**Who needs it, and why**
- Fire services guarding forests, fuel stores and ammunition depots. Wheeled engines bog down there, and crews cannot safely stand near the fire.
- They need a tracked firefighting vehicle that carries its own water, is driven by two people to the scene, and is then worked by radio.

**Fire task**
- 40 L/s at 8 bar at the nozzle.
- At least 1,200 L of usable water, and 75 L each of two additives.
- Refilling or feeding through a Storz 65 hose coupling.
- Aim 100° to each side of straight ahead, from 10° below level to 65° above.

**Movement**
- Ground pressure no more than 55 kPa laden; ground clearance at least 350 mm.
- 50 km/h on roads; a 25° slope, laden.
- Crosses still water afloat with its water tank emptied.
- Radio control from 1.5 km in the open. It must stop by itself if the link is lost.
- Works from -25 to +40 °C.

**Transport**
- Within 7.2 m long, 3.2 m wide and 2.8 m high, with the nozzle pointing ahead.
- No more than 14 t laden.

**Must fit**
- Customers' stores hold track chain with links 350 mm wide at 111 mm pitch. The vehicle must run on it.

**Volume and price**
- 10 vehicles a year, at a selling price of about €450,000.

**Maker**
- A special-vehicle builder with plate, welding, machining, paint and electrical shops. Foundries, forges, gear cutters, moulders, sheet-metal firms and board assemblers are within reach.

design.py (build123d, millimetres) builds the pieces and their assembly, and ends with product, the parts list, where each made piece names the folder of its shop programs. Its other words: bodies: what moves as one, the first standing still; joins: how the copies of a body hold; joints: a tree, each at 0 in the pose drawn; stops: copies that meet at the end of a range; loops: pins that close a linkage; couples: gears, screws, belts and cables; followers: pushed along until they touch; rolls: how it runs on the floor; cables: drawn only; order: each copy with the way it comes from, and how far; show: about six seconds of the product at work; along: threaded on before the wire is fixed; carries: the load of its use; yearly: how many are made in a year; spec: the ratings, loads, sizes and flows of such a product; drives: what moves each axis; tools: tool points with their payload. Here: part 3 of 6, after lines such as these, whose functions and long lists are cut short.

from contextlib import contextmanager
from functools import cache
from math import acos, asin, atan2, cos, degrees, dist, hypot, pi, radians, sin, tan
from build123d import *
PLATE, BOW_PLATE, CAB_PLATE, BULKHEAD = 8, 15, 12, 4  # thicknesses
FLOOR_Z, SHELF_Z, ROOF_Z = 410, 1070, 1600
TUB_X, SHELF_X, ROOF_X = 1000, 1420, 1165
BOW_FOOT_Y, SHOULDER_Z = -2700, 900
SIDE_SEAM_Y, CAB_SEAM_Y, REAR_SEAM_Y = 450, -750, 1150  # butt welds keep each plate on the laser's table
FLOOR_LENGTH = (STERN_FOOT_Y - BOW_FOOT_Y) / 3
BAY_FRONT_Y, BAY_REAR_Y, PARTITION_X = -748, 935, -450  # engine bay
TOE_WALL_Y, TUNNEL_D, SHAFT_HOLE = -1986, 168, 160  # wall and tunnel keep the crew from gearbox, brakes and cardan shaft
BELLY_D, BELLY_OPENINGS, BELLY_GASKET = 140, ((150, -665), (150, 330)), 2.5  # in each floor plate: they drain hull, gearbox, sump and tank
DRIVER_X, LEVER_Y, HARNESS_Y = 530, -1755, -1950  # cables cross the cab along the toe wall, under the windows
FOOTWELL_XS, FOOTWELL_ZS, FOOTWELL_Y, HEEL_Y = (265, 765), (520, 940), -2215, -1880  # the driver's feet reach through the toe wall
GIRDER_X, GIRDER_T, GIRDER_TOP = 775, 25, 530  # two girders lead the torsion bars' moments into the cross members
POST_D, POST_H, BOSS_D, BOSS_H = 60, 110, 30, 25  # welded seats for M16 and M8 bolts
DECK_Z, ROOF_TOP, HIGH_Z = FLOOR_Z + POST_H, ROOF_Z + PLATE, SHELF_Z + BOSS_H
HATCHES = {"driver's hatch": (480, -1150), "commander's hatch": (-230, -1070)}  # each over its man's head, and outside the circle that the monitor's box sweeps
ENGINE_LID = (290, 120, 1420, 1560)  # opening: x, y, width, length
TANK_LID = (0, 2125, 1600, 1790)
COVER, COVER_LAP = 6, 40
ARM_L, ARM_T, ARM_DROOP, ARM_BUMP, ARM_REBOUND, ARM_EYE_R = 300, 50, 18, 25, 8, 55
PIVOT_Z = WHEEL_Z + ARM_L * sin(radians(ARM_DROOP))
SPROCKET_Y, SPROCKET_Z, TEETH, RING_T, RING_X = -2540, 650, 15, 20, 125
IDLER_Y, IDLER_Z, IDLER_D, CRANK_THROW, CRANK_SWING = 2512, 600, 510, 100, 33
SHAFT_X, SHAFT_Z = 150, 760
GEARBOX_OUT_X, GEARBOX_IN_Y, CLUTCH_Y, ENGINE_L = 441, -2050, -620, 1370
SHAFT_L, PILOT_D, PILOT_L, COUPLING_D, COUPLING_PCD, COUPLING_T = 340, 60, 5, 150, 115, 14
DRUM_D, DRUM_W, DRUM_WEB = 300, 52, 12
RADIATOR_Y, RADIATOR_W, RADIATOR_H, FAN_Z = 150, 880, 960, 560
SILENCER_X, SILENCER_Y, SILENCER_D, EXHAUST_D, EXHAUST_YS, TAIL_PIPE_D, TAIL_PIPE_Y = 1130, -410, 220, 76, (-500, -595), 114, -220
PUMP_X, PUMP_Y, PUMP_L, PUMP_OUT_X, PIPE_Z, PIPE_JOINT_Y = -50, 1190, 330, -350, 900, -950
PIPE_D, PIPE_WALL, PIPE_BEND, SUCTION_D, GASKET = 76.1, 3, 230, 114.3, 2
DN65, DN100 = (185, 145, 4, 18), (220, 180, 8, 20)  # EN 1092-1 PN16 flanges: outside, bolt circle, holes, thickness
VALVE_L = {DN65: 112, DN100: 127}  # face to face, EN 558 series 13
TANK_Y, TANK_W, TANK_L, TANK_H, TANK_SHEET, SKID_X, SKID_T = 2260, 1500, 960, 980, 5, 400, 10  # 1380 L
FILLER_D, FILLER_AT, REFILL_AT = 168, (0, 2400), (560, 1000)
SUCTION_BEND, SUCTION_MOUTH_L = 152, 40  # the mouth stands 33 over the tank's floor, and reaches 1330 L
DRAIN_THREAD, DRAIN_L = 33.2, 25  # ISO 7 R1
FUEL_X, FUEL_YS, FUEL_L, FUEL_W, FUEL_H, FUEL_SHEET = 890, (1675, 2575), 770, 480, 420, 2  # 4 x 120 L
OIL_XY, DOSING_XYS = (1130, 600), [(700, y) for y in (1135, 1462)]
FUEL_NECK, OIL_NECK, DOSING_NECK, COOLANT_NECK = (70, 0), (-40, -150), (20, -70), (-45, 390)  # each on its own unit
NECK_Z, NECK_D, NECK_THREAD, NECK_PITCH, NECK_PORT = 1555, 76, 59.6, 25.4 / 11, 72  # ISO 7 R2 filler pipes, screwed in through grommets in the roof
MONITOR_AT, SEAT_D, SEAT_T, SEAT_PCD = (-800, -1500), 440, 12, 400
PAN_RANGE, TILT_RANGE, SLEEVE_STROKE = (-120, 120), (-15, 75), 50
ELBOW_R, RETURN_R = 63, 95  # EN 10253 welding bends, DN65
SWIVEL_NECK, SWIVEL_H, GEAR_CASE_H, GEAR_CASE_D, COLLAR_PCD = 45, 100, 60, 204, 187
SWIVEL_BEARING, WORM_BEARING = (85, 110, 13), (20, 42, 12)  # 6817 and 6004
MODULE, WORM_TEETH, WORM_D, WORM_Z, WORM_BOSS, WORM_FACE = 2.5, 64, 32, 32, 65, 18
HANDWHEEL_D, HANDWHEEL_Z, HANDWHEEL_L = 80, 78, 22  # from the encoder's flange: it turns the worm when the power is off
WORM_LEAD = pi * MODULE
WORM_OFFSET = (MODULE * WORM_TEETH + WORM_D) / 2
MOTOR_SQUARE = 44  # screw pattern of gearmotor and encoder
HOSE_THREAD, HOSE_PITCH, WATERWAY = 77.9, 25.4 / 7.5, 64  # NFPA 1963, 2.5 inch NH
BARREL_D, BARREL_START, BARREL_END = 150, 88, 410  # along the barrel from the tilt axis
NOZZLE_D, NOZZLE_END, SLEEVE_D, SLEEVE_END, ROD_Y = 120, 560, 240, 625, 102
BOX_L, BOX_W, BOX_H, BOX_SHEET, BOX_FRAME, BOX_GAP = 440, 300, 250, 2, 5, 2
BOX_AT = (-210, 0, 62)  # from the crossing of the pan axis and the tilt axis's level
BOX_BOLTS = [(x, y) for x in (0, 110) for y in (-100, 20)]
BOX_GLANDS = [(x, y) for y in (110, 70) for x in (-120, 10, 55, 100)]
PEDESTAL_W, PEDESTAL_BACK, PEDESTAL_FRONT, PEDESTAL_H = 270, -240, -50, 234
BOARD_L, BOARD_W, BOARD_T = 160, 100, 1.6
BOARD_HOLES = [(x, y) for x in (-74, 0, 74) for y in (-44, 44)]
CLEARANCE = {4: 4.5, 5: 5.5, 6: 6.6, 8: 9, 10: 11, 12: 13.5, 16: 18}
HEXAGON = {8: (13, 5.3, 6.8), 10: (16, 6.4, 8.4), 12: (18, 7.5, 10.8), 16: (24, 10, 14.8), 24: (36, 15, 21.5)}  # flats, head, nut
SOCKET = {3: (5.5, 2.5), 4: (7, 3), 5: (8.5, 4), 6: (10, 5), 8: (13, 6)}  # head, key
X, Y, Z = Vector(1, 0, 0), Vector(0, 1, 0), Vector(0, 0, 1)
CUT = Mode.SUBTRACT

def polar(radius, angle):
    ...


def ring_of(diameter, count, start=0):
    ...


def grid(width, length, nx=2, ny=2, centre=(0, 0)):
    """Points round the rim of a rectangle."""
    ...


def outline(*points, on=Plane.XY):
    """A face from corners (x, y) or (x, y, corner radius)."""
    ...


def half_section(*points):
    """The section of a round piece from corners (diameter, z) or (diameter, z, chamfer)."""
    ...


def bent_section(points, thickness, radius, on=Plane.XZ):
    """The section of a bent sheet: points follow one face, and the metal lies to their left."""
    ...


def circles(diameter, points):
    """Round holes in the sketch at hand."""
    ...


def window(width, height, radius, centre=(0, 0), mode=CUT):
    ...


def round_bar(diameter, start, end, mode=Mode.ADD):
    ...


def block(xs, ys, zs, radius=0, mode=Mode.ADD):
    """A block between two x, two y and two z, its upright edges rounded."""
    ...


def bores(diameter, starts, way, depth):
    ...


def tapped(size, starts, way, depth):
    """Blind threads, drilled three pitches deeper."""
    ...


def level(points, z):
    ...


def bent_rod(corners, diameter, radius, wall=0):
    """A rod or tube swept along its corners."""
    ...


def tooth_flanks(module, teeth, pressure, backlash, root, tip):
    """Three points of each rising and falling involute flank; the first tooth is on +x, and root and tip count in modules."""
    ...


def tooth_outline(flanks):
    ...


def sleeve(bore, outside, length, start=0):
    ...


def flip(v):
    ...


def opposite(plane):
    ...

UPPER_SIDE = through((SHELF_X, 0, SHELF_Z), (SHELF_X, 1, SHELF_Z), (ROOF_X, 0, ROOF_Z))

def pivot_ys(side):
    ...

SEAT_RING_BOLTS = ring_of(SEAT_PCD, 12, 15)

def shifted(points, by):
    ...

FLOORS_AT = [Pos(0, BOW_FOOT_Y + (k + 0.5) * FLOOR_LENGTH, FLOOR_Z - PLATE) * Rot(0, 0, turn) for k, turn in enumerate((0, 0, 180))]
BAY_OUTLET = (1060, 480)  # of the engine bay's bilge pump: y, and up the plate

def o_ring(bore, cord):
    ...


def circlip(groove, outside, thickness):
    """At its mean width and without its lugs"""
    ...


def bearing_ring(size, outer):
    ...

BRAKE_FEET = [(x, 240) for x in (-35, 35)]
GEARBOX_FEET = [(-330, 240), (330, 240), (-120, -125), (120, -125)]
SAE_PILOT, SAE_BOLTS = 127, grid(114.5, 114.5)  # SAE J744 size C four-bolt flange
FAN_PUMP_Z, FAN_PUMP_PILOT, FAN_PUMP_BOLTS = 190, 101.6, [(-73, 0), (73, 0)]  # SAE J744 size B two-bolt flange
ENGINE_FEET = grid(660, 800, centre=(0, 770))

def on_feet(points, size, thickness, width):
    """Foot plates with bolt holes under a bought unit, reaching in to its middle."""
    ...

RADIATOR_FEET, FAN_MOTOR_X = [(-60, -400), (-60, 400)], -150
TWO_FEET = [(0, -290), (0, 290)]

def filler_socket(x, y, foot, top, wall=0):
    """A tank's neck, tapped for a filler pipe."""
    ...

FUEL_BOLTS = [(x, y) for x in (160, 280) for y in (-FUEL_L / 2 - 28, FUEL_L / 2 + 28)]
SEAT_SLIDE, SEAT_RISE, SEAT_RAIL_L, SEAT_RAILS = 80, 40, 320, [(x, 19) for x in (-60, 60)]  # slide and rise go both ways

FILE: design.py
def make_seat():
    with BuildPart() as part:
        side = outline((-220, 70, 20), (230, 70, 30), (280, 640, 30), (200, 650, 30), (140, 170, 40), (-220, 170, 40), on=Plane.YZ)
        extrude(side, 215, both=True)
        block((-40.1, 40.1), (-40.1, 40.1), (70, 116), 8, CUT)
        block((-45.1, 45.1), (-45.1, 45.1), (116 - SEAT_RISE, 124 + SEAT_RISE), 8, CUT)
    return part.part


PEDALS, PEDAL_Z = {"clutch pedal": 678, "brake pedal": 515, "accelerator": 352}, 850
PEDAL_FEET, PEDAL_AXIS_H, PEDAL_L, PEDAL_REST, PEDAL_SWING = [(-55, 0), (55, 0)], 45, 220, 15, 20


def make_pedal_base():
    """Holds the pedal's return spring and its two angle sensors; y points down."""
    with BuildPart() as part:
        on_feet(PEDAL_FEET, 8, 10, 50)
        block((-30, 30), (-35, 30), (10, 75), 8)
        block((-8.1, 8.1), (-25, 30), (20, 75), mode=CUT)
        round_bar(12, (-10, 0, PEDAL_AXIS_H), (10, 0, PEDAL_AXIS_H))
    return part.part


def make_pedal():
    with BuildPart() as part:
        round_bar(36, (-8, 0, 0), (8, 0, 0))
        block((-8, 8), (0, PEDAL_L), (-10, 10))
        block((-35, 35), (PEDAL_L - 70, PEDAL_L + 20), (10, 22), 10)
        round_bar(12.1, (-8, 0, 0), (8, 0, 0), CUT)
    return part.part


LEVER_FEET, LEVER_AXIS_H = [(0, -85), (0, 85)], 80


def make_lever_servo():
    with BuildPart() as part:
        on_feet(LEVER_FEET, 8, 10, 50)
        block((-45, 45), (-60, 60), (10, 140), 15)
        round_bar(76, (0, 0, 140), (0, 0, 260))
        bores(40.2, [(45, 0, LEVER_AXIS_H)], -X, 40.2)
    return part.part


LEVER_SCREWS = ring_of(40, 4, 45)


def make_lever_servo_output():
    with BuildPart() as part:
        revolve(half_section((0, 0), (60, 0), (60, -14), (40, -14), (40, -55), (0, -55)), Axis.Z)
        bores(8, level(LEVER_SCREWS, 0), -Z, 14)
    return part.part


def make_steering_lever():
    with BuildPart() as part:
        with BuildSketch():
            add(outline((0, -24), (560, -14, 12), (560, 14, 12), (0, 24)))
            Circle(36)
            circles(CLEARANCE[8], LEVER_SCREWS)
            circles(10.5, [(130, 0)])
        extrude(amount=10)
    return part.part


# ---------------------------------------------------------------- fire system
def flange_bolts(size):
    return ring_of(size[1], size[2], 180 / size[2])


def pipe_flange(size, pipe):
    with BuildPart() as part:
        revolve(half_section((pipe + 0.2, 0, 0.5), (size[0], 0, 1), (size[0], size[3], 1), (pipe + 0.2, size[3], 0.5)), Axis.Z)
        bores(CLEARANCE[16], level(flange_bolts(size), 0), Z, size[3])
    return part.part


def make_flange_dn65():
    return pipe_flange(DN65, PIPE_D)


def make_flange_dn100():
    return pipe_flange(DN100, SUCTION_D)


def flange_gasket(size, pipe):
    with BuildPart() as part:
        with BuildSketch(Plane.XY.offset(-0.2)):
            Circle(size[0] / 2)
            Circle(pipe / 2, mode=CUT)
            circles(CLEARANCE[16], flange_bolts(size))
        extrude(amount=GASKET + 0.4)
    return part.part


def make_gasket_dn65():
    return flange_gasket(DN65, PIPE_D)


def make_gasket_dn100():
    return flange_gasket(DN100, SUCTION_D)


def valve_body(size, bore):
    """Between tapped flanges along z, its actuator toward +x."""
    t, wall, length = size[3] + 2, bore + 20, VALVE_L[size]
    with BuildPart() as part:
        revolve(half_section((bore, 0), (size[0], 0), (size[0], t), (wall, t), (wall, length - t), (size[0], length - t), (size[0], length), (bore, length)), Axis.Z)
        round_bar(44, (bore / 2 + 4, 0, length / 2), (130, 0, length / 2))
        block((130, 250), (-60, 60), (length / 2 - 40, length / 2 + 40), 15)
        bores(14.1, [(-bore / 2 - 6.1, 0, length / 2)], X, bore / 2 + 156.2)
        bores(16, level(flange_bolts(size), 0) + level(flange_bolts(size), length - t), Z, t)
    return part.part


def valve_disc(bore):
    """Standing open, along the flow."""
    with BuildPart() as part:
        Sphere(bore / 2 - 0.05)
        Box(bore, 8, bore, mode=Mode.INTERSECT)
        round_bar(14, (-bore / 2 - 6, 0, 0), (150, 0, 0))
    return part.part


def valve_threads(size):
    return female(16, level(flange_bolts(size), 0), Z, size[3] + 2) + female(16, level(flange_bolts(size), VALVE_L[size]), -Z, size[3] + 2)


def make_valve_dn65():
    return valve_body(DN65, 70)


def make_valve_disc_dn65():
    return valve_disc(70)


def make_valve_dn100():
    return valve_body(DN100, 106)


def make_valve_disc_dn100():
    return valve_disc(106)


def make_refill_coupling():
    with BuildPart() as part:
        revolve(half_section((58, 0), (DN65[0], 0), (DN65[0], DN65[3], 1), (76, DN65[3]), (76, 48), (114, 48, 3), (114, 95, 6), (0, 95), (0, 80), (58, 80)), Axis.Z)
        bores(CLEARANCE[16], level(flange_bolts(DN65), 0), Z, DN65[3])
    return part.part


PUMP_FEET, VOLUTE_Y = grid(380, 130, centre=(0, 115)), 190


def make_pump():
    """From its drive flange along y: bearing case, volute and suction flange; the outlet points to -x."""
    foot, out, rise = DECK_Z - SHAFT_Z, PUMP_OUT_X - PUMP_X, PIPE_Z - SHAFT_Z
    with BuildPart() as part:
        revolve(outline((0, 0), (100, 0), (100, 30), (70, 40), (85, 130), (205, 140, 30), (205, 240, 30), (64, 250), (64, PUMP_L - DN100[3]), (DN100[0] / 2, PUMP_L - DN100[3]),
                        (DN100[0] / 2, PUMP_L), (0, PUMP_L)), Axis.Y)
        round_bar(90, (0, VOLUTE_Y, rise), (out, VOLUTE_Y, rise))
        round_bar(DN65[0], (out, VOLUTE_Y, rise), (out + DN65[3], VOLUTE_Y, rise))
        block((-225, 225), (20, 210), (foot, foot + 15), 15)
        block((-60, 60), (50, 200), (foot, -50))
        bores(360, [(0, VOLUTE_Y - 36, 0)], Y, 72)
        bores(106, [(0, PUMP_L, 0)], -Y, PUMP_L - VOLUTE_Y)
        bores(70, [(out, VOLUTE_Y, rise)], X, -out)
        bores(55.1, [(0, 0, 0)], Y, VOLUTE_Y)
        bores(SAE_PILOT, [(0, 0, 0)], Y, 14)
        bores(12, [(x, 0, z) for x, z in SAE_BOLTS], Y, 24)
        bores(CLEARANCE[16], [(x, PUMP_L, z) for x, z in flange_bolts(DN100)], -Y, DN100[3])
        bores(CLEARANCE[16], [(out, VOLUTE_Y + y, rise + z) for y, z in flange_bolts(DN65)], X, DN65[3])
        bores(CLEARANCE[16], level(PUMP_FEET, foot), Z, 15)
    return part.part


def make_pump_impeller():
    back = 35.8 - VOLUTE_Y
    with BuildPart() as part:
        revolve(half_section((0, -62), (32, -62), (32, -16), (55, -16), (55, back), (320, back), (320, back - 8), (50, back - 8), (0, back - 40)), Axis.Z)
        block((0, 19.3), (-4, 4), (-62, -16), mode=CUT)
        with BuildSketch(Plane.XY.offset(back - 8)):
            with PolarLocations(105, 6):
                Rectangle(105, 6, rotation=35)
        extrude(amount=-30)
    return part.part


OUTLET_X = PUMP_OUT_X - VALVE_L[DN65] - 2 * GASKET
MAIN_PIPE = [(OUTLET_X - 3, PUMP_Y + VOLUTE_Y, 0), (MONITOR_AT[0], PUMP_Y + VOLUTE_Y, 0), (MONITOR_AT[0], PIPE_JOINT_Y + GASKET + 3, 0)]
RISER = [(0, PIPE_JOINT_Y - 3, PIPE_Z), (0, MONITOR_AT[1], PIPE_Z), (0, MONITOR_AT[1], ROOF_TOP - GASKET - 3)]


def make_main_pipe():
    with BuildPart() as part:
        bent_rod(MAIN_PIPE, PIPE_D, PIPE_BEND, PIPE_WALL)
    return part.part


def make_riser():
    with BuildPart() as part:
        bent_rod(RISER, PIPE_D, PIPE_BEND, PIPE_WALL)
    return part.part


TANK_Z, TANK_BEND = DECK_Z + SKID_T, 5
DRAIN_AT = (FLOORS_AT[-1] * Pos(*BELLY_OPENINGS[0])).position  # over the last belly cover
SUCTION_Y = PUMP_Y + PUMP_L + VALVE_L[DN100] + 2 * GASKET
SUCTION_L, STUB_L = TANK_Y - TANK_L / 2 - SUCTION_Y + 20, SWIVEL_NECK + SWIVEL_H


def make_tank_shell():
    with BuildPart() as part:
        half = TANK_W / 2
        extrude(bent_section([(-half, TANK_H), (-half, 0), (half, 0), (half, TANK_H)], TANK_SHEET, TANK_BEND), TANK_L / 2, both=True)
        bores(30, [(DRAIN_AT.X, DRAIN_AT.Y - TANK_Y, 0)], Z, TANK_SHEET)
    return part.part


def make_drain_socket():
    return sleeve(DRAIN_THREAD, 42, DRAIN_L)


def make_drain_plug():
    with BuildPart() as part:
        with BuildSketch(Plane.XY.offset(DRAIN_L + 3)):
            RegularPolygon(18, 6, major_radius=False)
        extrude(amount=10)
        round_bar(DRAIN_THREAD, (0, 0, 8), (0, 0, DRAIN_L + 3))
    return part.part


def tank_end(pipe, x, z):
    half = TANK_W / 2 - TANK_SHEET
    with BuildPart() as part:
        with BuildSketch():
            add(outline((-half, TANK_SHEET, TANK_BEND), (half, TANK_SHEET, TANK_BEND), (half, TANK_H), (-half, TANK_H)))
            circles(pipe + 0.2, [(x, z - TANK_Z)])
        extrude(amount=TANK_SHEET)
    return part.part


def make_tank_front():
    return tank_end(SUCTION_D, PUMP_X, SHAFT_Z)


def make_tank_back():
    return tank_end(PIPE_D, *REFILL_AT)


def make_tank_baffle():
    with BuildPart() as part:
        with BuildSketch():
            Rectangle(TANK_L - 2 * TANK_SHEET, TANK_H - TANK_SHEET)
            circles(140, grid(500, 420) + [(0, (TANK_H - TANK_SHEET) / 2 * way) for way in (1, -1)])
        extrude(amount=TANK_SHEET)
    return part.part


LEVEL_AT = (-200, -250)


def make_tank_top():
    with BuildPart() as part:
        with BuildSketch():
            Rectangle(TANK_W, TANK_L)
            circles(FILLER_D - 6, [(FILLER_AT[0], FILLER_AT[1] - TANK_Y)])
            circles(30.2, [LEVEL_AT])
        extrude(amount=TANK_SHEET)
    return part.part


def make_level_sensor():
    with BuildPart() as part:
        revolve(half_section((0, -900), (12, -900), (12, -20), (30, -20), (30, 0), (60, 0), (60, 40, 5), (0, 40)), Axis.Z)
    return part.part


SKID_BOLTS = [(0, way * (TANK_L / 2 + 50)) for way in (1, -1)]


def make_tank_skid():
    with BuildPart() as part:
        with BuildSketch():
            RectangleRounded(160, TANK_L + 170, 15)
            circles(CLEARANCE[16], SKID_BOLTS)
        extrude(amount=SKID_T)
    return part.part


def make_suction_stub():
    return sleeve(SUCTION_D - 2 * PIPE_WALL, SUCTION_D, SUCTION_L)


def make_suction_mouth():
    return sleeve(SUCTION_D - 2 * PIPE_WALL, SUCTION_D, SUCTION_MOUTH_L)


def make_pipe_stub():
    return sleeve(PIPE_D - 2 * PIPE_WALL, PIPE_D, STUB_L)


def welding_bend(pipe, radius, angle):
    """Leaves the origin along z and curves toward +x."""
    with BuildPart() as part:
        with BuildSketch():
            Circle(pipe / 2)
            Circle(pipe / 2 - PIPE_WALL, mode=CUT)
        revolve(axis=Axis((radius, 0, 0), Y), revolution_arc=angle)
    return part.part


def make_suction_bend():
    return welding_bend(SUCTION_D, SUCTION_BEND, 90)


FILLER_H = ROOF_TOP + COVER + 25 - TANK_Z - TANK_H - TANK_SHEET


def make_filler_neck():
    return sleeve(FILLER_D - 2 * PIPE_WALL, FILLER_D, FILLER_H)


def make_filler_cap():
    with BuildPart() as part:
        revolve(half_section((FILLER_D - 2, -22, 1), (FILLER_D + 24, -22), (FILLER_D + 24, 10, 5), (60, 10), (60, 0), (FILLER_D - 2, 0)), Axis.Z)
    return part.part


DOSING_FEET = [(-210, 0), (210, 0)]


def make_dosing_tank():
    with BuildPart() as part:
        on_feet(DOSING_FEET, 16, 15, 120)
        block((-120, 120), (-70, 70), (0, GIRDER_TOP - DECK_Z), mode=CUT)  # between its feet it rests on the girder
        block((-170, 170), (-160, 160), (15, 900), 50)
        block((-164, 164), (-154, 154), (21, 894), 44, CUT)
        filler_socket(*DOSING_NECK, 900, NECK_Z - DECK_Z, 6)
        block((-150, -30), (-70, 70), (900, 990), 15)
    return part.part


SMALL_FEET = [(0, -110), (0, 110)]


def make_bilge_pump():
    """Its strainer hangs between the bosses, 3 over the floor."""
    with BuildPart() as part:
        on_feet(SMALL_FEET, 8, 10, 50)
        revolve(half_section((0, 3 - BOSS_H), (160, 3 - BOSS_H), (160, 70, 10), (100, 70), (100, 210, 10), (0, 210)), Axis.Z)
    return part.part


# ---------------------------------------------------------------- monitor: pan and tilt share one swivel, z along its waterway
BEARING_1_Z, WHEEL_HUB_Z, BEARING_2_Z, SWIVEL_CLIP_Z, SEAL_Z, SEAL_D = 4, 17, 47, 60, 75, 80
COLLAR_SCREWS = [polar(COLLAR_PCD / 2, angle) for angle in (30, 150, 210, 270, 330)]
DRIVE_SCREWS = grid(MOTOR_SQUARE, MOTOR_SQUARE)
KEY_W, KEY_H, KEY_L, KEY_DEPTH = 8, 7, 28, 4
SWIVEL_SEAT, WORM_SEAT = SWIVEL_BEARING[1] - 0.02, WORM_BEARING[1] - 0.02  # N7 in the gear case
BORE = PIPE_D - 2 * PIPE_WALL


def make_monitor_seat():
    with BuildPart() as part:
        with BuildSketch():
            Circle(SEAT_D / 2)
            circles(BORE, [(0, 0)])
            circles(CLEARANCE[16], flange_bolts(DN65))
            circles(CLEARANCE[8], SEAT_RING_BOLTS)
        extrude(amount=SEAT_T)
    return part.part


def make_swivel_spigot():
    seat, land = SWIVEL_BEARING[0] + 0.02, SEAL_D - 0.05
    with BuildPart() as part:
        revolve(half_section((BORE, -SWIVEL_NECK), (PIPE_D, -SWIVEL_NECK), (PIPE_D, -12), (92, -4), (92, BEARING_1_Z), (seat, BEARING_1_Z), (seat, SWIVEL_CLIP_Z),
                             (81.5, SWIVEL_CLIP_Z), (81.5, SWIVEL_CLIP_Z + 3.15), (seat, SWIVEL_CLIP_Z + 3.15), (seat, 67, 1), (land, 67), (land, 88, 1.5), (BORE, 88)), Axis.Z)
        with BuildSketch(Plane.YZ.offset(SWIVEL_BEARING[0] / 2 - KEY_DEPTH)):
            with Locations((0, WORM_Z)):
                SlotOverall(KEY_L, KEY_W, rotation=90)
        extrude(amount=KEY_H, mode=CUT)
    return part.part


def make_wheel_key():
    with BuildPart() as part:
        with BuildSketch():
            SlotOverall(KEY_L, KEY_W)
        extrude(amount=KEY_H)
    return part.part


WORM_BACKLASH = 0.25
WHEEL_BORE, WHEEL_KEYWAY = SWIVEL_BEARING[0] + 0.15, SWIVEL_BEARING[0] / 2 + KEY_H - KEY_DEPTH + 0.3
WHEEL_OUTSIDE, THROAT_R = MODULE * (WORM_TEETH + 3), WORM_D / 2 - MODULE


def worm_wheel_blank():
    low, high = WORM_Z - WORM_FACE / 2, WORM_Z + WORM_FACE / 2
    with BuildPart() as part:
        revolve(half_section((WHEEL_BORE, WHEEL_HUB_Z, 1), (93, WHEEL_HUB_Z), (97, WHEEL_HUB_Z + 2), (112, WHEEL_HUB_Z + 2), (120, low), (WHEEL_OUTSIDE, low),
                             (WHEEL_OUTSIDE, high), (120, high), (112, BEARING_2_Z - 2), (97, BEARING_2_Z - 2), (93, BEARING_2_Z), (WHEEL_BORE, BEARING_2_Z, 1)), Axis.Z)
    return part.part


def worm_rack(z):
    """At z from its axis the worm acts as a rack that stands further out and has steeper flanks: its shift in modules, and its pressure angle."""
    wrap = cos(asin(2 * z / WORM_D))
    return WORM_D / 2 * (1 - wrap) / MODULE, degrees(atan2(tan(radians(20)) * wrap, 1))


def make_worm_wheel():
    """Throated, so that its right-handed teeth wrap round the worm and bear along lines: 300 MPa at the rated torque; 64:1, which locks itself"""
    sections = []
    for z in (WORM_FACE * k / 4 for k in range(-2, 3)):
        shift, pressure = worm_rack(z)
        teeth = tooth_outline(tooth_flanks(MODULE, WORM_TEETH, pressure, WORM_BACKLASH - 2 * shift * MODULE * tan(radians(pressure)), 1.25 - shift, 1.6))
        sections.append(teeth.moved(Location((0, 0, WORM_Z + z), (0, 0, degrees(2 * z / WORM_D / WORM_TEETH)))))
    with BuildPart() as part:
        loft(sections)
        add(worm_wheel_blank(), mode=Mode.INTERSECT)
        with Locations((0, 0, WORM_Z)):
            Torus(WORM_OFFSET, THROAT_R, mode=CUT)
        block((0, WHEEL_KEYWAY), (-KEY_W / 2, KEY_W / 2), (0, GEAR_CASE_H), mode=CUT)
    return part.part


WORM_THREAD_L, WORM_SHOULDER, WORM_END, WORM_JOURNAL = 44, WORM_BOSS - WORM_BEARING[2], WORM_BOSS - 0.5, WORM_BEARING[0] + 0.01
MOTOR_SHAFT = (12, 16, 4, 1.8)  # of motor and encoder: diameter, length in the worm, and width and depth of the DIN 6885 keyway


def worm_blank(stock=0):
    tip, neck, seat, half = WORM_D + 2 * MODULE, 25, WORM_JOURNAL + 2 * stock, WORM_THREAD_L / 2
    with BuildPart() as part:
        end = [(seat, WORM_END, 0.5 + stock), (seat, WORM_SHOULDER), (neck, WORM_SHOULDER), (neck, half), (tip, half - 3)]
        revolve(half_section((0, WORM_END), *end, *[(p[0], -p[1], *p[2:]) for p in end[::-1]], (0, -WORM_END)), Axis.Z)
        for way in (1, -1):
            bores(MOTOR_SHAFT[0], [(0, 0, way * WORM_END)], Z * -way, MOTOR_SHAFT[1] + 6)
    return part.part


WORM_ROOT = WORM_D - 2.5 * MODULE

WORM_ROOT_W = WORM_LEAD / 2 - 2.5 * MODULE * tan(radians(20))


def make_worm():
    """Single right-handed thread, hardened and run in grease, with a gap on +x at its middle"""
    rise = 2.25 * MODULE + 0.5
    root, mouth = WORM_ROOT_W / 2, WORM_ROOT_W / 2 + rise * tan(radians(20))
    gap = outline((WORM_ROOT / 2, -root), (WORM_ROOT / 2 + rise, -mouth), (WORM_ROOT / 2 + rise, mouth), (WORM_ROOT / 2, root), on=Plane.XZ)
    turn = Solid.sweep(gap, Wire([Edge.make_helix(WORM_LEAD, WORM_LEAD, WORM_D / 2)]), is_frenet=True)
    with BuildPart() as part:
        add(worm_blank())
        for k in range(-4, 4):
            add(turn.moved(Location((0, 0, k * WORM_LEAD))), mode=CUT, clean=False)
        d, length, width, depth = MOTOR_SHAFT
        for way in (1, -1):
            block((0, d / 2 + depth), (-width / 2, width / 2), sorted((way * (WORM_END - length - 1), way * WORM_END)), mode=CUT)
    return part.part


CHAMBER_D, CASE_BACK = 170, 128


def gear_case_outline():
    with BuildSketch() as sketch:
        Circle(GEAR_CASE_D / 2)
        add(outline((-WORM_BOSS, 0), (WORM_BOSS, 0), (WORM_BOSS, CASE_BACK), (-WORM_BOSS, CASE_BACK)))
        for side in (1, -1):  # flats for the motor's and the encoder's flange
            add(outline((side * WORM_BOSS, WORM_OFFSET - 42, 11), (side * GEAR_CASE_D, WORM_OFFSET - 42), (side * GEAR_CASE_D, CASE_BACK), (side * WORM_BOSS, CASE_BACK)), mode=CUT)
    return sketch.sketch


def make_gear_case():
    with BuildPart() as part:
        extrude(gear_case_outline(), GEAR_CASE_H)
        revolve(half_section((0, 0), (102, 0), (102, BEARING_1_Z), (SWIVEL_SEAT, BEARING_1_Z), (SWIVEL_SEAT, WHEEL_HUB_Z), (CHAMBER_D, WHEEL_HUB_Z),
                             (CHAMBER_D, GEAR_CASE_H), (0, GEAR_CASE_H)), Axis.Z, mode=CUT)
        tapped(6, level(COLLAR_SCREWS, GEAR_CASE_H), -Z, 14)
        bores(WORM_SEAT, [(-WORM_BOSS, WORM_OFFSET, WORM_Z)], X, 2 * WORM_BOSS)
        for side in (1, -1):
            tapped(5, [(side * WORM_BOSS, WORM_OFFSET + y, WORM_Z + z) for y, z in DRIVE_SCREWS], X * -side, 11)
    return part.part


def make_swivel_collar():
    top, land = GEAR_CASE_H + 10, SEAL_D + 0.2
    with BuildPart() as part:
        revolve(half_section((SWIVEL_BEARING[1], BEARING_2_Z, 0.5), (126, BEARING_2_Z, 1), (126, GEAR_CASE_H - 4), (CHAMBER_D - 0.1, GEAR_CASE_H - 4, 0.5), (CHAMBER_D - 0.1, GEAR_CASE_H),
                             (GEAR_CASE_D, GEAR_CASE_H), (GEAR_CASE_D, top, 1), (116, top), (100, 88), (PIPE_D, 96), (PIPE_D, SWIVEL_H), (BORE, SWIVEL_H), (BORE, 89), (land, 89),
                             (land, SEAL_Z + 5.3), (SEAL_D + 6.5, SEAL_Z + 5.3), (SEAL_D + 6.5, SEAL_Z), (land, SEAL_Z), (land, 68, 1), (102, 68), (102, SWIVEL_CLIP_Z),
                             (SWIVEL_BEARING[1], SWIVEL_CLIP_Z)), Axis.Z)
        bores(CLEARANCE[6], level(COLLAR_SCREWS, top), -Z, 10)
    return part.part


def make_swivel_seal():
    return o_ring(79, 4)


def make_swivel_bearing_inner():
    return bearing_ring(SWIVEL_BEARING, False)


def make_swivel_bearing_outer():
    return bearing_ring(SWIVEL_BEARING, True)


def make_swivel_circlip():
    return circlip(81.5, 94, 3)


def make_worm_bearing_inner():
    return bearing_ring(WORM_BEARING, False)


def make_worm_bearing_outer():
    return bearing_ring(WORM_BEARING, True)


def drive_case(diameter, length, shaft):
    """A square flange on z = 0 that also holds the worm bearing's outer ring, and a round case."""
    with BuildPart() as part:
        block((-28, 28), (-28, 28), (0, 8), 5)
        revolve(half_section((0, 8), (diameter, 8), (diameter, length, 3), (0, length)), Axis.Z)
        bores(34, [(0, 0, 0)], Z, 2)
        bores(shaft + 0.1, [(0, 0, 0)], Z, 30.1)
        bores(CLEARANCE[5], level(DRIVE_SCREWS, 0), Z, 8)
    return part.part


MOTOR_L, ENCODER_L = 165, 50


def make_pan_motor():
    return drive_case(52, MOTOR_L, MOTOR_SHAFT[0])


def make_tilt_motor():
    return drive_case(52, MOTOR_L, MOTOR_SHAFT[0])


def keyed_shaft(d, length, width, depth):
    with BuildPart() as part:
        round_bar(d, (0, 0, -length), (0, 0, 30))
        block((0, d / 2 + depth - 0.2), (-width / 2, width / 2), (-length, -2))
    return part.part


def make_pan_motor_shaft():
    return keyed_shaft(*MOTOR_SHAFT)


def make_tilt_motor_shaft():
    return keyed_shaft(*MOTOR_SHAFT)


def make_encoder():
    with BuildPart() as part:
        add(drive_case(44, ENCODER_L, MOTOR_SHAFT[0]))
        bores(MOTOR_SHAFT[0] + 0.1, [(0, 0, 0)], Z, ENCODER_L)
        bores(24.1, [(0, 0, 19.9)], Z, 10.2)
    return part.part


def make_encoder_shaft():
    """It runs through, and its far end is keyed for the handwheel."""
    d, _, width, depth = MOTOR_SHAFT
    end = HANDWHEEL_Z + HANDWHEEL_L
    with BuildPart() as part:
        add(keyed_shaft(*MOTOR_SHAFT))
        revolve(half_section((0, 20), (24, 20), (24, 30), (d, 30), (d, HANDWHEEL_Z - 4), (16, HANDWHEEL_Z - 4), (16, HANDWHEEL_Z), (d, HANDWHEEL_Z), (d, end, 1), (0, end)), Axis.Z)
        block((0, d / 2 + depth - 0.2), (-width / 2, width / 2), (HANDWHEEL_Z + 2, end - 2))
    return part.part


HANDWHEEL_SCREW, HANDWHEEL_SCREW_L, HANDWHEEL_SCREW_Z = 4, 6, 4.5


def make_handwheel():
    """A smooth disc, as it spins with the worm; it slides on, and a set screw across from the key keeps it there."""
    d, _, width, depth = MOTOR_SHAFT
    with BuildPart() as part:
        revolve(half_section((d + 0.02, 0, 0.5), (26, 0), (26, 14), (HANDWHEEL_D - 24, 14), (HANDWHEEL_D - 20, 8), (HANDWHEEL_D, 8, 3), (HANDWHEEL_D, HANDWHEEL_L, 3),
                             (d + 0.02, HANDWHEEL_L)), Axis.Z)
        block((0, d / 2 + depth), (-width / 2, width / 2), (0, HANDWHEEL_L), mode=CUT)
        bores(HANDWHEEL_SCREW, [(0, 0, HANDWHEEL_SCREW_Z)], -X, 13)
    return part.part


def make_elbow():
    return welding_bend(PIPE_D, ELBOW_R, 90)


def make_return_bend():
    return welding_bend(PIPE_D, RETURN_R, 180)


# The barrel's pieces: z runs along the jet from the tilt axis, and y is up
THREAD_L, THREAD_RELIEF, SPIDER_T, SPIDER_ARM = 28, 8, 20, 10
OUTLET_END, NOZZLE_START = BARREL_START + THREAD_L, BARREL_END - THREAD_L
SPIDER_Z, BAFFLE_Z, BAFFLE_THREAD, STEM_L = NOZZLE_START + 10, NOZZLE_END - 22, 20, 180
SLEEVE_PLAY = 0.8  # the acetal shrinks by 0.5 at -30 C
ACTUATOR_SCREWS = (152, 174)


def hose_nipple(shoulder, way):
    """Corners of a male 2.5 inch NH thread, from its shoulder to its tip."""
    return [(72, shoulder), (72, shoulder + way * THREAD_RELIEF), (HOSE_THREAD, shoulder + way * THREAD_RELIEF), (HOSE_THREAD, shoulder + way * THREAD_L, 2),
            (WATERWAY, shoulder + way * THREAD_L)]


def make_outlet_nipple():
    with BuildPart() as part:
        revolve(half_section((BORE, ELBOW_R), (PIPE_D, ELBOW_R), (PIPE_D, ELBOW_R + 6), (104, BARREL_START - 10), (104, BARREL_START), *hose_nipple(BARREL_START, 1),
                             (WATERWAY, ELBOW_R + 15)), Axis.Z)
    return part.part


def make_barrel():
    inlet, mouth = OUTLET_END + 2, NOZZLE_START - 2
    with BuildPart() as part:
        revolve(half_section((HOSE_THREAD, BARREL_START, 1), (110, BARREL_START), (BARREL_D, BARREL_START + 50), (BARREL_D, BARREL_END, 2), (HOSE_THREAD, BARREL_END, 1),
                             (HOSE_THREAD, mouth + 10), (80, mouth + 10), (80, mouth), (WATERWAY, mouth), (WATERWAY, inlet), (80, inlet), (80, inlet - 10), (HOSE_THREAD, inlet - 10)), Axis.Z)
        tapped(6, [(0, BARREL_D / 2, z) for z in ACTUATOR_SCREWS], -Y, 14)
    return part.part


def make_hose_washer():
    return sleeve(WATERWAY, 79.8, 2.4, -0.2)


def make_nozzle_spider():
    """Holds the baffle's stem against 6.6 kN of water pressure"""
    with BuildPart() as part:
        with BuildSketch():
            Circle(12)
            with PolarLocations(WATERWAY / 4, 3):
                Rectangle(WATERWAY / 2, SPIDER_ARM)
            Circle(WATERWAY / 2 - 0.1, mode=Mode.INTERSECT)
            circles(12.5, [(0, 0)])
        extrude(amount=SPIDER_T)
    return part.part


def make_nozzle_body():
    with BuildPart() as part:
        revolve(half_section(*hose_nipple(BARREL_END, -1), (WATERWAY, NOZZLE_END - 18), (100, NOZZLE_END), (NOZZLE_D - SLEEVE_PLAY, NOZZLE_END, 2), (NOZZLE_D - SLEEVE_PLAY, BARREL_END)), Axis.Z)
    return part.part


def make_nozzle_baffle():
    """Leaves a ring gap of 3.5 mm, which passes 40 L/s at 8 bar; it is set on the stem and locked by a nut"""
    with BuildPart() as part:
        revolve(half_section((0, NOZZLE_END + 12), (92, NOZZLE_END + 12, 2), (92, NOZZLE_END + 1), (24, BAFFLE_Z), (0, BAFFLE_Z)), Axis.Z)
        tapped(12, [(0, 0, BAFFLE_Z)], Z, BAFFLE_THREAD)
    return part.part


def make_nozzle_stem():
    with BuildPart() as part:
        round_bar(12, (0, 0, 0), (0, 0, -STEM_L))
    return part.part


SLEEVE_START = BARREL_END + SLEEVE_STROKE
SLEEVE_SCREW_Z = SLEEVE_START + 70


def make_spray_sleeve():
    """Forward, its bore gathers the water into a jet; drawn back, it lets the cone spread."""
    with BuildPart() as part:
        revolve(half_section((NOZZLE_D, SLEEVE_START, 2), (SLEEVE_D - 10, SLEEVE_START, 3), (SLEEVE_D - 10, SLEEVE_END - 110), (SLEEVE_D, SLEEVE_END - 90), (SLEEVE_D, SLEEVE_END, 3),
                             (SLEEVE_D - 20, SLEEVE_END), (SLEEVE_D - 24, NOZZLE_END + 55), (NOZZLE_D, NOZZLE_END + 25)), Axis.Z)
        bores(CLEARANCE[8], [(0, ROD_Y, SLEEVE_START)], Z, SLEEVE_SCREW_Z - SLEEVE_START)
        bores(14, [(0, ROD_Y, SLEEVE_END)], -Z, SLEEVE_END - SLEEVE_SCREW_Z)
    return part.part


COVER_START, COVER_L = 130, 275
COVER_MIDDLE = COVER_START + COVER_L / 2
COVER_SCREWS = [(side * 35, ROD_Y + 5, COVER_MIDDLE + z) for side in (1, -1) for z in (-60, 60)]


def make_sleeve_actuator():
    """A motor above the screw tube, on a foot that straddles the barrel."""
    with BuildPart() as part:
        block((-25, 25), (BARREL_D / 2 - 6, BARREL_D / 2 + 8), (142, 400))
        block((-35, 35), (BARREL_D / 2, 172), (185, 365), 10)
        bores(BARREL_D, [(0, 0, 140)], Z, 270)
        bores(20.2, [(0, ROD_Y, 365)], -Z, 20)
        bores(26.2, [(0, ROD_Y, 345)], -Z, SLEEVE_STROKE + 20)
        bores(CLEARANCE[6], [(0, BARREL_D / 2 + 8, z) for z in ACTUATOR_SCREWS], -Y, 12)
        bores(5, COVER_SCREWS[:2], -X, 10)
        bores(5, COVER_SCREWS[2:], X, 10)
    return part.part


def make_sleeve_actuator_rod():
    with BuildPart() as part:
        revolve(half_section((0, 325), (26, 325), (26, 345), (20, 345), (20, SLEEVE_START), (0, SLEEVE_START)), Axis.Z)
        bores(8, [(0, 0, SLEEVE_START)], -Z, 24)
    return part.part


def make_actuator_cover():
    # in two halves, as the brake cannot fold so deep a channel
    with BuildPart() as part:
        extrude(bent_section([(-35, BARREL_D / 2), (-35, 180), (0, 180)], 1.5, 2, Plane.XY.offset(COVER_START)), COVER_L)
        bores(CLEARANCE[5], [(-40, y, z) for x, y, z in COVER_SCREWS[:2]], X, 10)
    return part.part


COLLAR_TOP = GEAR_CASE_H + 10 - SWIVEL_H - ELBOW_R  # below the tilt axis's level
BOX_SHELF_T, BOX_BRACKET_T = 10, 20


def make_box_bracket():
    top = BOX_AT[2] - BOX_SHELF_T
    with BuildPart() as part:
        extrude(outline((-62, COLLAR_TOP), (-62, top), (-230, top), (-230, top - 40), (-100, COLLAR_TOP)), BOX_BRACKET_T)
    return part.part


def make_box_shelf():
    with BuildPart() as part:
        with BuildSketch():
            window(155, 165, 15, (55, -40), Mode.ADD)
            circles(8, BOX_BOLTS)
        extrude(amount=BOX_SHELF_T)
    return part.part


def make_pedestal():
    """Hangs from the box round the pan gear and the cables; the pan motor and the handwheel stand out through its notches."""
    half, foot = PEDESTAL_W / 2, BOX_AT[2] - PEDESTAL_H
    with BuildPart() as part:
        corners = [(PEDESTAL_FRONT, half), (PEDESTAL_BACK, half), (PEDESTAL_BACK, -half), (PEDESTAL_FRONT, -half)]
        extrude(bent_section(corners, BOX_SHEET, BOX_CORNER, Plane.XY.offset(foot)), PEDESTAL_H)
        block((-WORM_OFFSET - 36, 0), (-PEDESTAL_W, PEDESTAL_W), (foot, foot + 77), mode=CUT)
    return part.part


# ---------------------------------------------------------------- control boxes and electrics
LID_SCREWS = grid(BOX_L - 34, BOX_H - 34, 3, 2, (0, BOX_H / 2))
BOX_CORNER = 16


def make_box_hood():
    with BuildPart() as part:
        half = BOX_L / 2
        extrude(bent_section([(half, 0), (half, BOX_H), (-half, BOX_H), (-half, 0)], BOX_SHEET, BOX_CORNER), BOX_W / 2, both=True)
    return part.part


def box_wall():
    half, top = BOX_L / 2 - BOX_SHEET, BOX_H - BOX_SHEET
    return outline((-half, BOX_FRAME), (half, BOX_FRAME), (half, top, BOX_CORNER), (-half, top, BOX_CORNER))


def make_box_floor():
    with BuildPart() as part:
        with BuildSketch():
            Rectangle(BOX_L - 2 * BOX_SHEET, BOX_W)
            circles(CLEARANCE[8], BOX_BOLTS)
            circles(16, BOX_GLANDS)
        extrude(amount=BOX_FRAME)
    return part.part


BOARD_AT = (0, BOX_H / 2 + 15)


def make_box_back():
    with BuildPart() as part:
        with BuildSketch():
            add(box_wall())
            circles(4.2, shifted(BOARD_HOLES, BOARD_AT))
        extrude(amount=BOX_SHEET)
    return part.part


def make_box_frame():
    with BuildPart() as part:
        with BuildSketch():
            add(box_wall())
            window(BOX_L - 60, BOX_H - 60, 15, (0, BOX_H / 2))
            circles(5, LID_SCREWS)
        extrude(amount=BOX_FRAME)
    return part.part


def box_lid(thickness, hole, open_middle):
    with BuildPart() as part:
        with BuildSketch():
            window(BOX_L - 8, BOX_H - 10, BOX_CORNER, (0, BOX_H / 2), Mode.ADD)
            circles(hole, LID_SCREWS)
            if open_middle:
                window(BOX_L - 60, BOX_H - 60, 15, (0, BOX_H / 2))
        extrude(amount=thickness)
    return part.part


def make_box_gasket():
    return box_lid(BOX_GAP + 1, 9.6, True)


def make_lid_spacer():
    return sleeve(5.3, 10, BOX_GAP)


def make_box_lid():
    return box_lid(BOX_SHEET, CLEARANCE[5], False)


def bare_board():
    with BuildPart() as part:
        with BuildSketch():
            RectangleRounded(BOARD_L, BOARD_W, 3)
            circles(3.2, BOARD_HOLES)
        extrude(amount=BOARD_T)
    return part.part


def make_monitor_board():
    return bare_board()


def make_vehicle_board():
    return bare_board()


STANDOFF_L = 10


def make_standoff():
    return sleeve(3, 4.2, STANDOFF_L)


def make_cable_gland():
    with BuildPart() as part:
        revolve(half_section((10, -8), (16, -8), (16, 0), (15.2, 0), (15.2, 5.5), (21.2, 5.5), (21.2, 25, 3), (10, 25)), Axis.Z)
        with BuildSketch():
            RegularPolygon(9.5, 6, major_radius=False)
            Circle(5, mode=CUT)
        extrude(amount=3.5)
    return part.part


BATTERY = (225, 515, 215)  # 6ST-190, to the top of its case


def make_battery():
    width, length, height = BATTERY
    with BuildPart() as part:
        block((-width / 2, width / 2), (-length / 2, length / 2), (0, height), 8)
        for x in (-75, 75):
            round_bar(18, (x, length / 2 - 40, height), (x, length / 2 - 40, height + 22))
    return part.part


BATTERY_FEET = [(0, way * (BATTERY[1] / 2 + 32)) for way in (1, -1)]


TRAY_T = 3


def make_battery_tray():
    half = BATTERY[0] / 2 + TRAY_T + 3
    with BuildPart() as part:
        extrude(bent_section([(-half, 30), (-half, 0), (half, 0), (half, 30)], TRAY_T, 3), BATTERY[1] / 2 - 20, both=True)
    return part.part


def make_battery_strap():
    half, top = BATTERY[1] / 2 + 3, TRAY_T + BATTERY[2] - BOSS_H
    with BuildPart() as part:
        extrude(bent_section([(-half - 48, 0), (-half, 0), (-half, top), (half, top), (half, 0), (half + 48, 0)], 3, 3, Plane.YZ), 30, both=True)
        bores(CLEARANCE[8], level(BATTERY_FEET, 0), Z, 3)
    return part.part


def boxed_unit(width, height):
    on_feet(SMALL_FEET, 8, 10, 50)
    block((-width / 2, width / 2), (-85, 85), (10, height), 10)


def make_fuse_box():
    with BuildPart() as part:
        boxed_unit(170, 130)
        round_bar(50, (0, 0, 130), (0, 0, 150))
        block((-8, 8), (-40, 40), (150, 175), 5)
    return part.part


def make_radio():
    with BuildPart() as part:
        boxed_unit(120, 70)
    return part.part


def make_instrument_panel():
    with BuildPart() as part:
        boxed_unit(110, 190)
        bores(56, [(-55, -40, 70)], X, 6)
        block((-55, -49), (-74, 74), (100, 184), mode=CUT)  # the bow camera's screen
        round_bar(40, (-55, 40, 70), (-85, 40, 70))
    return part.part


# ---------------------------------------------------------------- standard screws and nuts
@cache
def make_bolt(size, length):
    flats, head, _ = HEXAGON[size]
    with BuildPart() as part:
        with BuildSketch():
            RegularPolygon(flats / 2, 6, major_radius=False)
        extrude(amount=head)
        round_bar(size, (0, 0, 0), (0, 0, -length))
    return part.part


@cache
def make_screw(size, length):
    head, key = SOCKET[size]
    with BuildPart() as part:
        round_bar(head, (0, 0, 0), (0, 0, size))
        round_bar(size, (0, 0, 0), (0, 0, -length))
        with BuildSketch(Plane.XY.offset(size)):
            RegularPolygon(key / 2, 6, major_radius=False)
        extrude(amount=-0.55 * size, mode=CUT)
    return part.part


@cache
def make_set_screw(size, length):
    with BuildPart() as part:
        round_bar(size, (0, 0, 0), (0, 0, -length))
        with BuildSketch():
            RegularPolygon(size / 4, 6, major_radius=False)
        extrude(amount=-size / 2, mode=CUT)
    return part.part


@cache
def make_nut(size, thin=None):
    flats, height = HEXAGON[size][0], thin or HEXAGON[size][2]
    with BuildPart() as part:
        with BuildSketch():
            RegularPolygon(flats / 2, 6, major_radius=False)
            Circle(size / 2, mode=CUT)
        extrude(amount=height)
    return part.part


# ---------------------------------------------------------------- where each copy goes, in the order of assembly
# Steel bolts are of grade 10.9, and all screws go in with thread locker. Roof covers, side grille, hub and bar caps, periscope, bow camera, mast foot and monitor seat
# are bedded in sealant, which is not drawn
places, bodies, joins, order = {}, {"hull": []}, [], []
joints, stops, couples, loops, followers, drives, cables = [], [], [], [], [], [], []
benches = [order]


def at(origin, z=Z, x=None):
    z = Vector(z)
    return Plane(origin, x if x is not None else Y if abs(z.normalized().X) > 0.9 else X - z * (z.X / z.length ** 2), z).location


def point(place, x=0, y=0, z=0):
    return (place * Pos(x, y, z)).position


def way_of(place, local=Z):
    return point(place, *local) - place.position


def listed(vector):
    return [round(v, 4) for v in vector]


def outward(side, y, z, x=TUB_X, along=Y):
    return at((side * x, y, z), X * side, along)


def on_side(plane, side):
    """The left plane's frame, or its twin on the right with y still up the slope."""
    return (plane if side > 0 else opposite(plane)).location


def turned_over(plane, thickness):
    """The place of a flat plate on the other side of the vehicle."""
    return at(flip(plane.offset(thickness).origin), -flip(plane.z_dir), flip(plane.x_dir))


def copy(piece, place, body="hull", **joined):
    """Notes a copy and its joins, such as weld="Floor plate-1", and gives its name."""
    places.setdefault(piece, []).append(place)
    name = f"{piece}-{len(places[piece])}"
    bodies.setdefault(body, []).append(name)
    for kind, others in joined.items():
        joins.extend([name, other, kind] for other in ([others] if isinstance(others, str) else others))
    return name


def put(names, *moves, **how):
    """A step of the assembly; the moves lead from the copies' place outward."""
    moves = [Vector(move) for move in moves]
    way = {"path": [listed(m) for m in moves]} if len(moves) > 1 else {"from": listed(moves[0].normalized()), "travel": round(moves[0].length)} if moves else {}
    benches[-1].append({"put": list(names), **way, **how})


def fit(piece, place, *moves, body="hull", **joined):
    name = copy(piece, place, body, **joined)
    put([name], *moves)
    return name


def fit_all(piece, spots, *moves, body="hull", **joined):
    names = [copy(piece, place, body, **joined) for place in spots]
    put(names, *moves)
    return names


@contextmanager
def on_bench(name, *moves):
    """What is fitted inside this block is built aside, and then goes in as one."""
    benches.append([])
    yield
    steps = benches.pop()
    benches[-1].append({"group": name, "steps": steps})
    put(["@" + name], *moves)


def screws(piece, place, points, z=0, body="hull", way=(), aside=None):
    """Screws or nuts that bear on a level of a frame and come from its +z; those round a shaft part to both sides before they go their way."""
    drawn = way_of(place) * (int(piece.split("x")[1]) + 2 if "x" in piece else 26)
    spots = [place * Pos(x, y, z) for x, y in points]
    if aside is None:
        return fit_all(piece, spots, drawn, *way, body=body)
    middle = sum((p.position for p in spots), Vector()) / len(spots)
    for side in (1, -1):
        fit_all(piece, [p for p in spots if ((p.position - middle).dot(aside) > -1) == (side > 0)], drawn, aside * side, *way, body=body)


def way_out(place, lift=0):
    """From inside the hull: up by lift, across to a free lane, along it to its compartment's opening, and out."""
    p = place.position
    lane = max(-640, min(p.X, 700))
    if p.Y < TOE_WALL_Y:  # first forward, past the footwell
        return [move for move in (Z * lift, Y * (SPROCKET_Y + 30 - p.Y), X * (lane - p.X), UP) if move.length > 1]
    if p.Y < BAY_FRONT_Y:
        x, y = min(HATCHES.values(), key=lambda hatch: abs(hatch[0] - p.X))
    elif p.Y < BAY_REAR_Y and p.X > PARTITION_X:
        x, y = max(PARTITION_X + 180, min(p.X, GIRDER_X + 90)), ENGINE_LID[1]
    else:
        x, y = lane, TANK_LID[1]
    return [move for move in (Z * lift, X * (x - p.X), Y * (y - p.Y), UP) if move.length > 1]


def by_passage(place, lift):
    """What is too large for a hatch goes aft beside the engine bay, and out by the tank cover's opening."""
    p = place.position
    return [Z * lift, X * (PARTITION_X - 225 - p.X), Y * (TANK_LID[1] - p.Y), X * 200, UP]


def hinge(name, on, place, body=None, local=Z, **more):
    joints.append({"name": name, "type": "hinge", "on": on, "moves": body or name, "at": listed(place.position), "axis": listed(way_of(place, local)), **more})


def drive(joint, by, rated, peak, speed, **more):
    drives.append({"joint": joint, "by": by, "rated": rated, "peak": peak, "speed": speed, **more})


FLIP = Rot(180, 0, 0)
UP = Z * 1500


def floor_at(y):
    return f"Floor plate-{1 + int((y - BOW_FOOT_Y) // FLOOR_LENGTH)}"


def side_at(side, y):
    return f"{'Left' if side > 0 else 'Right'} {'front' if y < SIDE_SEAM_Y else 'rear'} side-1"


def twin(piece, side):
    return f"{piece}-{1 if side > 0 else 2}"


def shelf_at(side, y):
    return twin("Front shelf" if y < REAR_SEAM_Y else "Rear shelf", side)


def upper_side(side):
    return "Left upper side-1" if side > 0 else "Right upper side-1"


def fit_plate(piece, plane, side=1, thickness=PLATE, weld=()):
    normal = plane.z_dir if side > 0 else flip(plane.z_dir)
    return fit(piece, plane.location if side > 0 else turned_over(plane, thickness), normal * 400, weld=weld)


# Units inside the hull, each by the frame of its feet
GEARBOX_AT = Pos(0, SPROCKET_Y, SPROCKET_Z)
ENGINE_AT = Pos(SHAFT_X, CLUTCH_Y, SHAFT_Z)
INLET = at((SHAFT_X, GEARBOX_IN_Y, SHAFT_Z), Y)
PUMP_AT = Pos(PUMP_X, PUMP_Y, SHAFT_Z)
TAKE_OFF, PUMP_FACE = ENGINE_AT * at((0, ENGINE_L, 0), Y, -X), PUMP_AT * at((0, 0, 0), -Y, Z)
BRAKE_AT = {side: Pos(side * (GEARBOX_OUT_X + SHAFT_L + DRUM_W / 2), SPROCKET_Y, SPROCKET_Z) for side in (1, -1)}
FAN_PUMP_AT = ENGINE_AT * at((0, ENGINE_L, FAN_PUMP_Z), Y, X)
RADIATOR_AT = Pos(GIRDER_X, RADIATOR_Y, DECK_Z)
TANK_AT = Pos(0, TANK_Y, TANK_Z)
SKIDS_AT = [Pos(side * SKID_X, TANK_Y, DECK_Z) for side in (1, -1)]
DOSING_AT = [Pos(x, y, DECK_Z) for x, y in DOSING_XYS]
LOW_Z = FLOOR_Z + BOSS_H
LEVERS_AT = [Pos(DRIVER_X + side * 125, LEVER_Y, LOW_Z) * Rot(0, 0, 90 + 90 * side) for side in (1, -1)]  # both levers stand between the knees
PEDALS_AT = [at((x, FOOTWELL_Y + BOSS_H, PEDAL_Z), Y, X) for x in PEDALS.values()]
BILGE_AT, BAY_BILGE_AT = Pos(-870, 2300, LOW_Z), Pos(-295, 680, LOW_Z) * Rot(0, 0, -90)
BAY_OUTLET_AT = turned_over(UPPER_SIDE, PLATE) * Pos(*BAY_OUTLET)  # z points into the hull
SEATS_AT = {"driver's seat": Pos(DRIVER_X, -1235, FLOOR_Z), "commander's seat": Pos(-250, -1140, FLOOR_Z)}
FUEL_AT = [Pos(side * FUEL_X, y, HIGH_Z) * Rot(0, 0, 90 - 90 * side) for side in (1, -1) for y in FUEL_YS]
SILENCER_AT, OIL_AT, AIR_AT, PANEL_AT = Pos(SILENCER_X, SILENCER_Y, HIGH_Z), Pos(*OIL_XY, HIGH_Z), Pos(1130, -1110, HIGH_Z), Pos(1085, -1600, HIGH_Z)
RADIO_AT, FUSES_AT = Pos(-1085, -1400, HIGH_Z), Pos(-1100, -480, HIGH_Z)
CONTROL_AT = Pos(-1050, -900, HIGH_Z) * Rot(0, 0, -90)
BATTERIES_AT = [Pos(-1135, y, SHELF_Z) for y in (0, 680)]
ON_POSTS = [(GEARBOX_AT, GEARBOX_FEET), (ENGINE_AT, ENGINE_FEET), (PUMP_AT, PUMP_FEET), (RADIATOR_AT, RADIATOR_FEET), *[(p, BRAKE_FEET) for p in BRAKE_AT.values()],
            *[(p, SKID_BOLTS) for p in SKIDS_AT], *[(p, DOSING_FEET) for p in DOSING_AT]]
ON_FLOOR = [*[(p, LEVER_FEET) for p in LEVERS_AT], (BILGE_AT, SMALL_FEET), (BAY_BILGE_AT, SMALL_FEET)]
ON_SHELF = [*[(p, FUEL_BOLTS) for p in FUEL_AT], *[(p, TWO_FEET) for p in (SILENCER_AT, OIL_AT, AIR_AT)], (PANEL_AT, SMALL_FEET), (RADIO_AT, SMALL_FEET), (FUSES_AT, SMALL_FEET),
            (CONTROL_AT, BOX_BOLTS), *[(p, BATTERY_FEET) for p in BATTERIES_AT]]


def feet(units):
    return [point(place, x, y) for place, points in units for x, y in points]


def arm_place(side, y):
    return outward(side, y, PIVOT_Z, along=(0, *polar(1, -ARM_DROOP)))


def crank_place(side):
    return outward(side, IDLER_Y, IDLER_Z + CRANK_THROW, along=-Z)


def housing_places(side):
    """Each with its grease nipple forward and up."""
    return [outward(side, p.position.Y, p.position.Z, along=(0, *polar(1, 135))) for p in [*[arm_place(side, y) for y in pivot_ys(side)], crank_place(side)]]
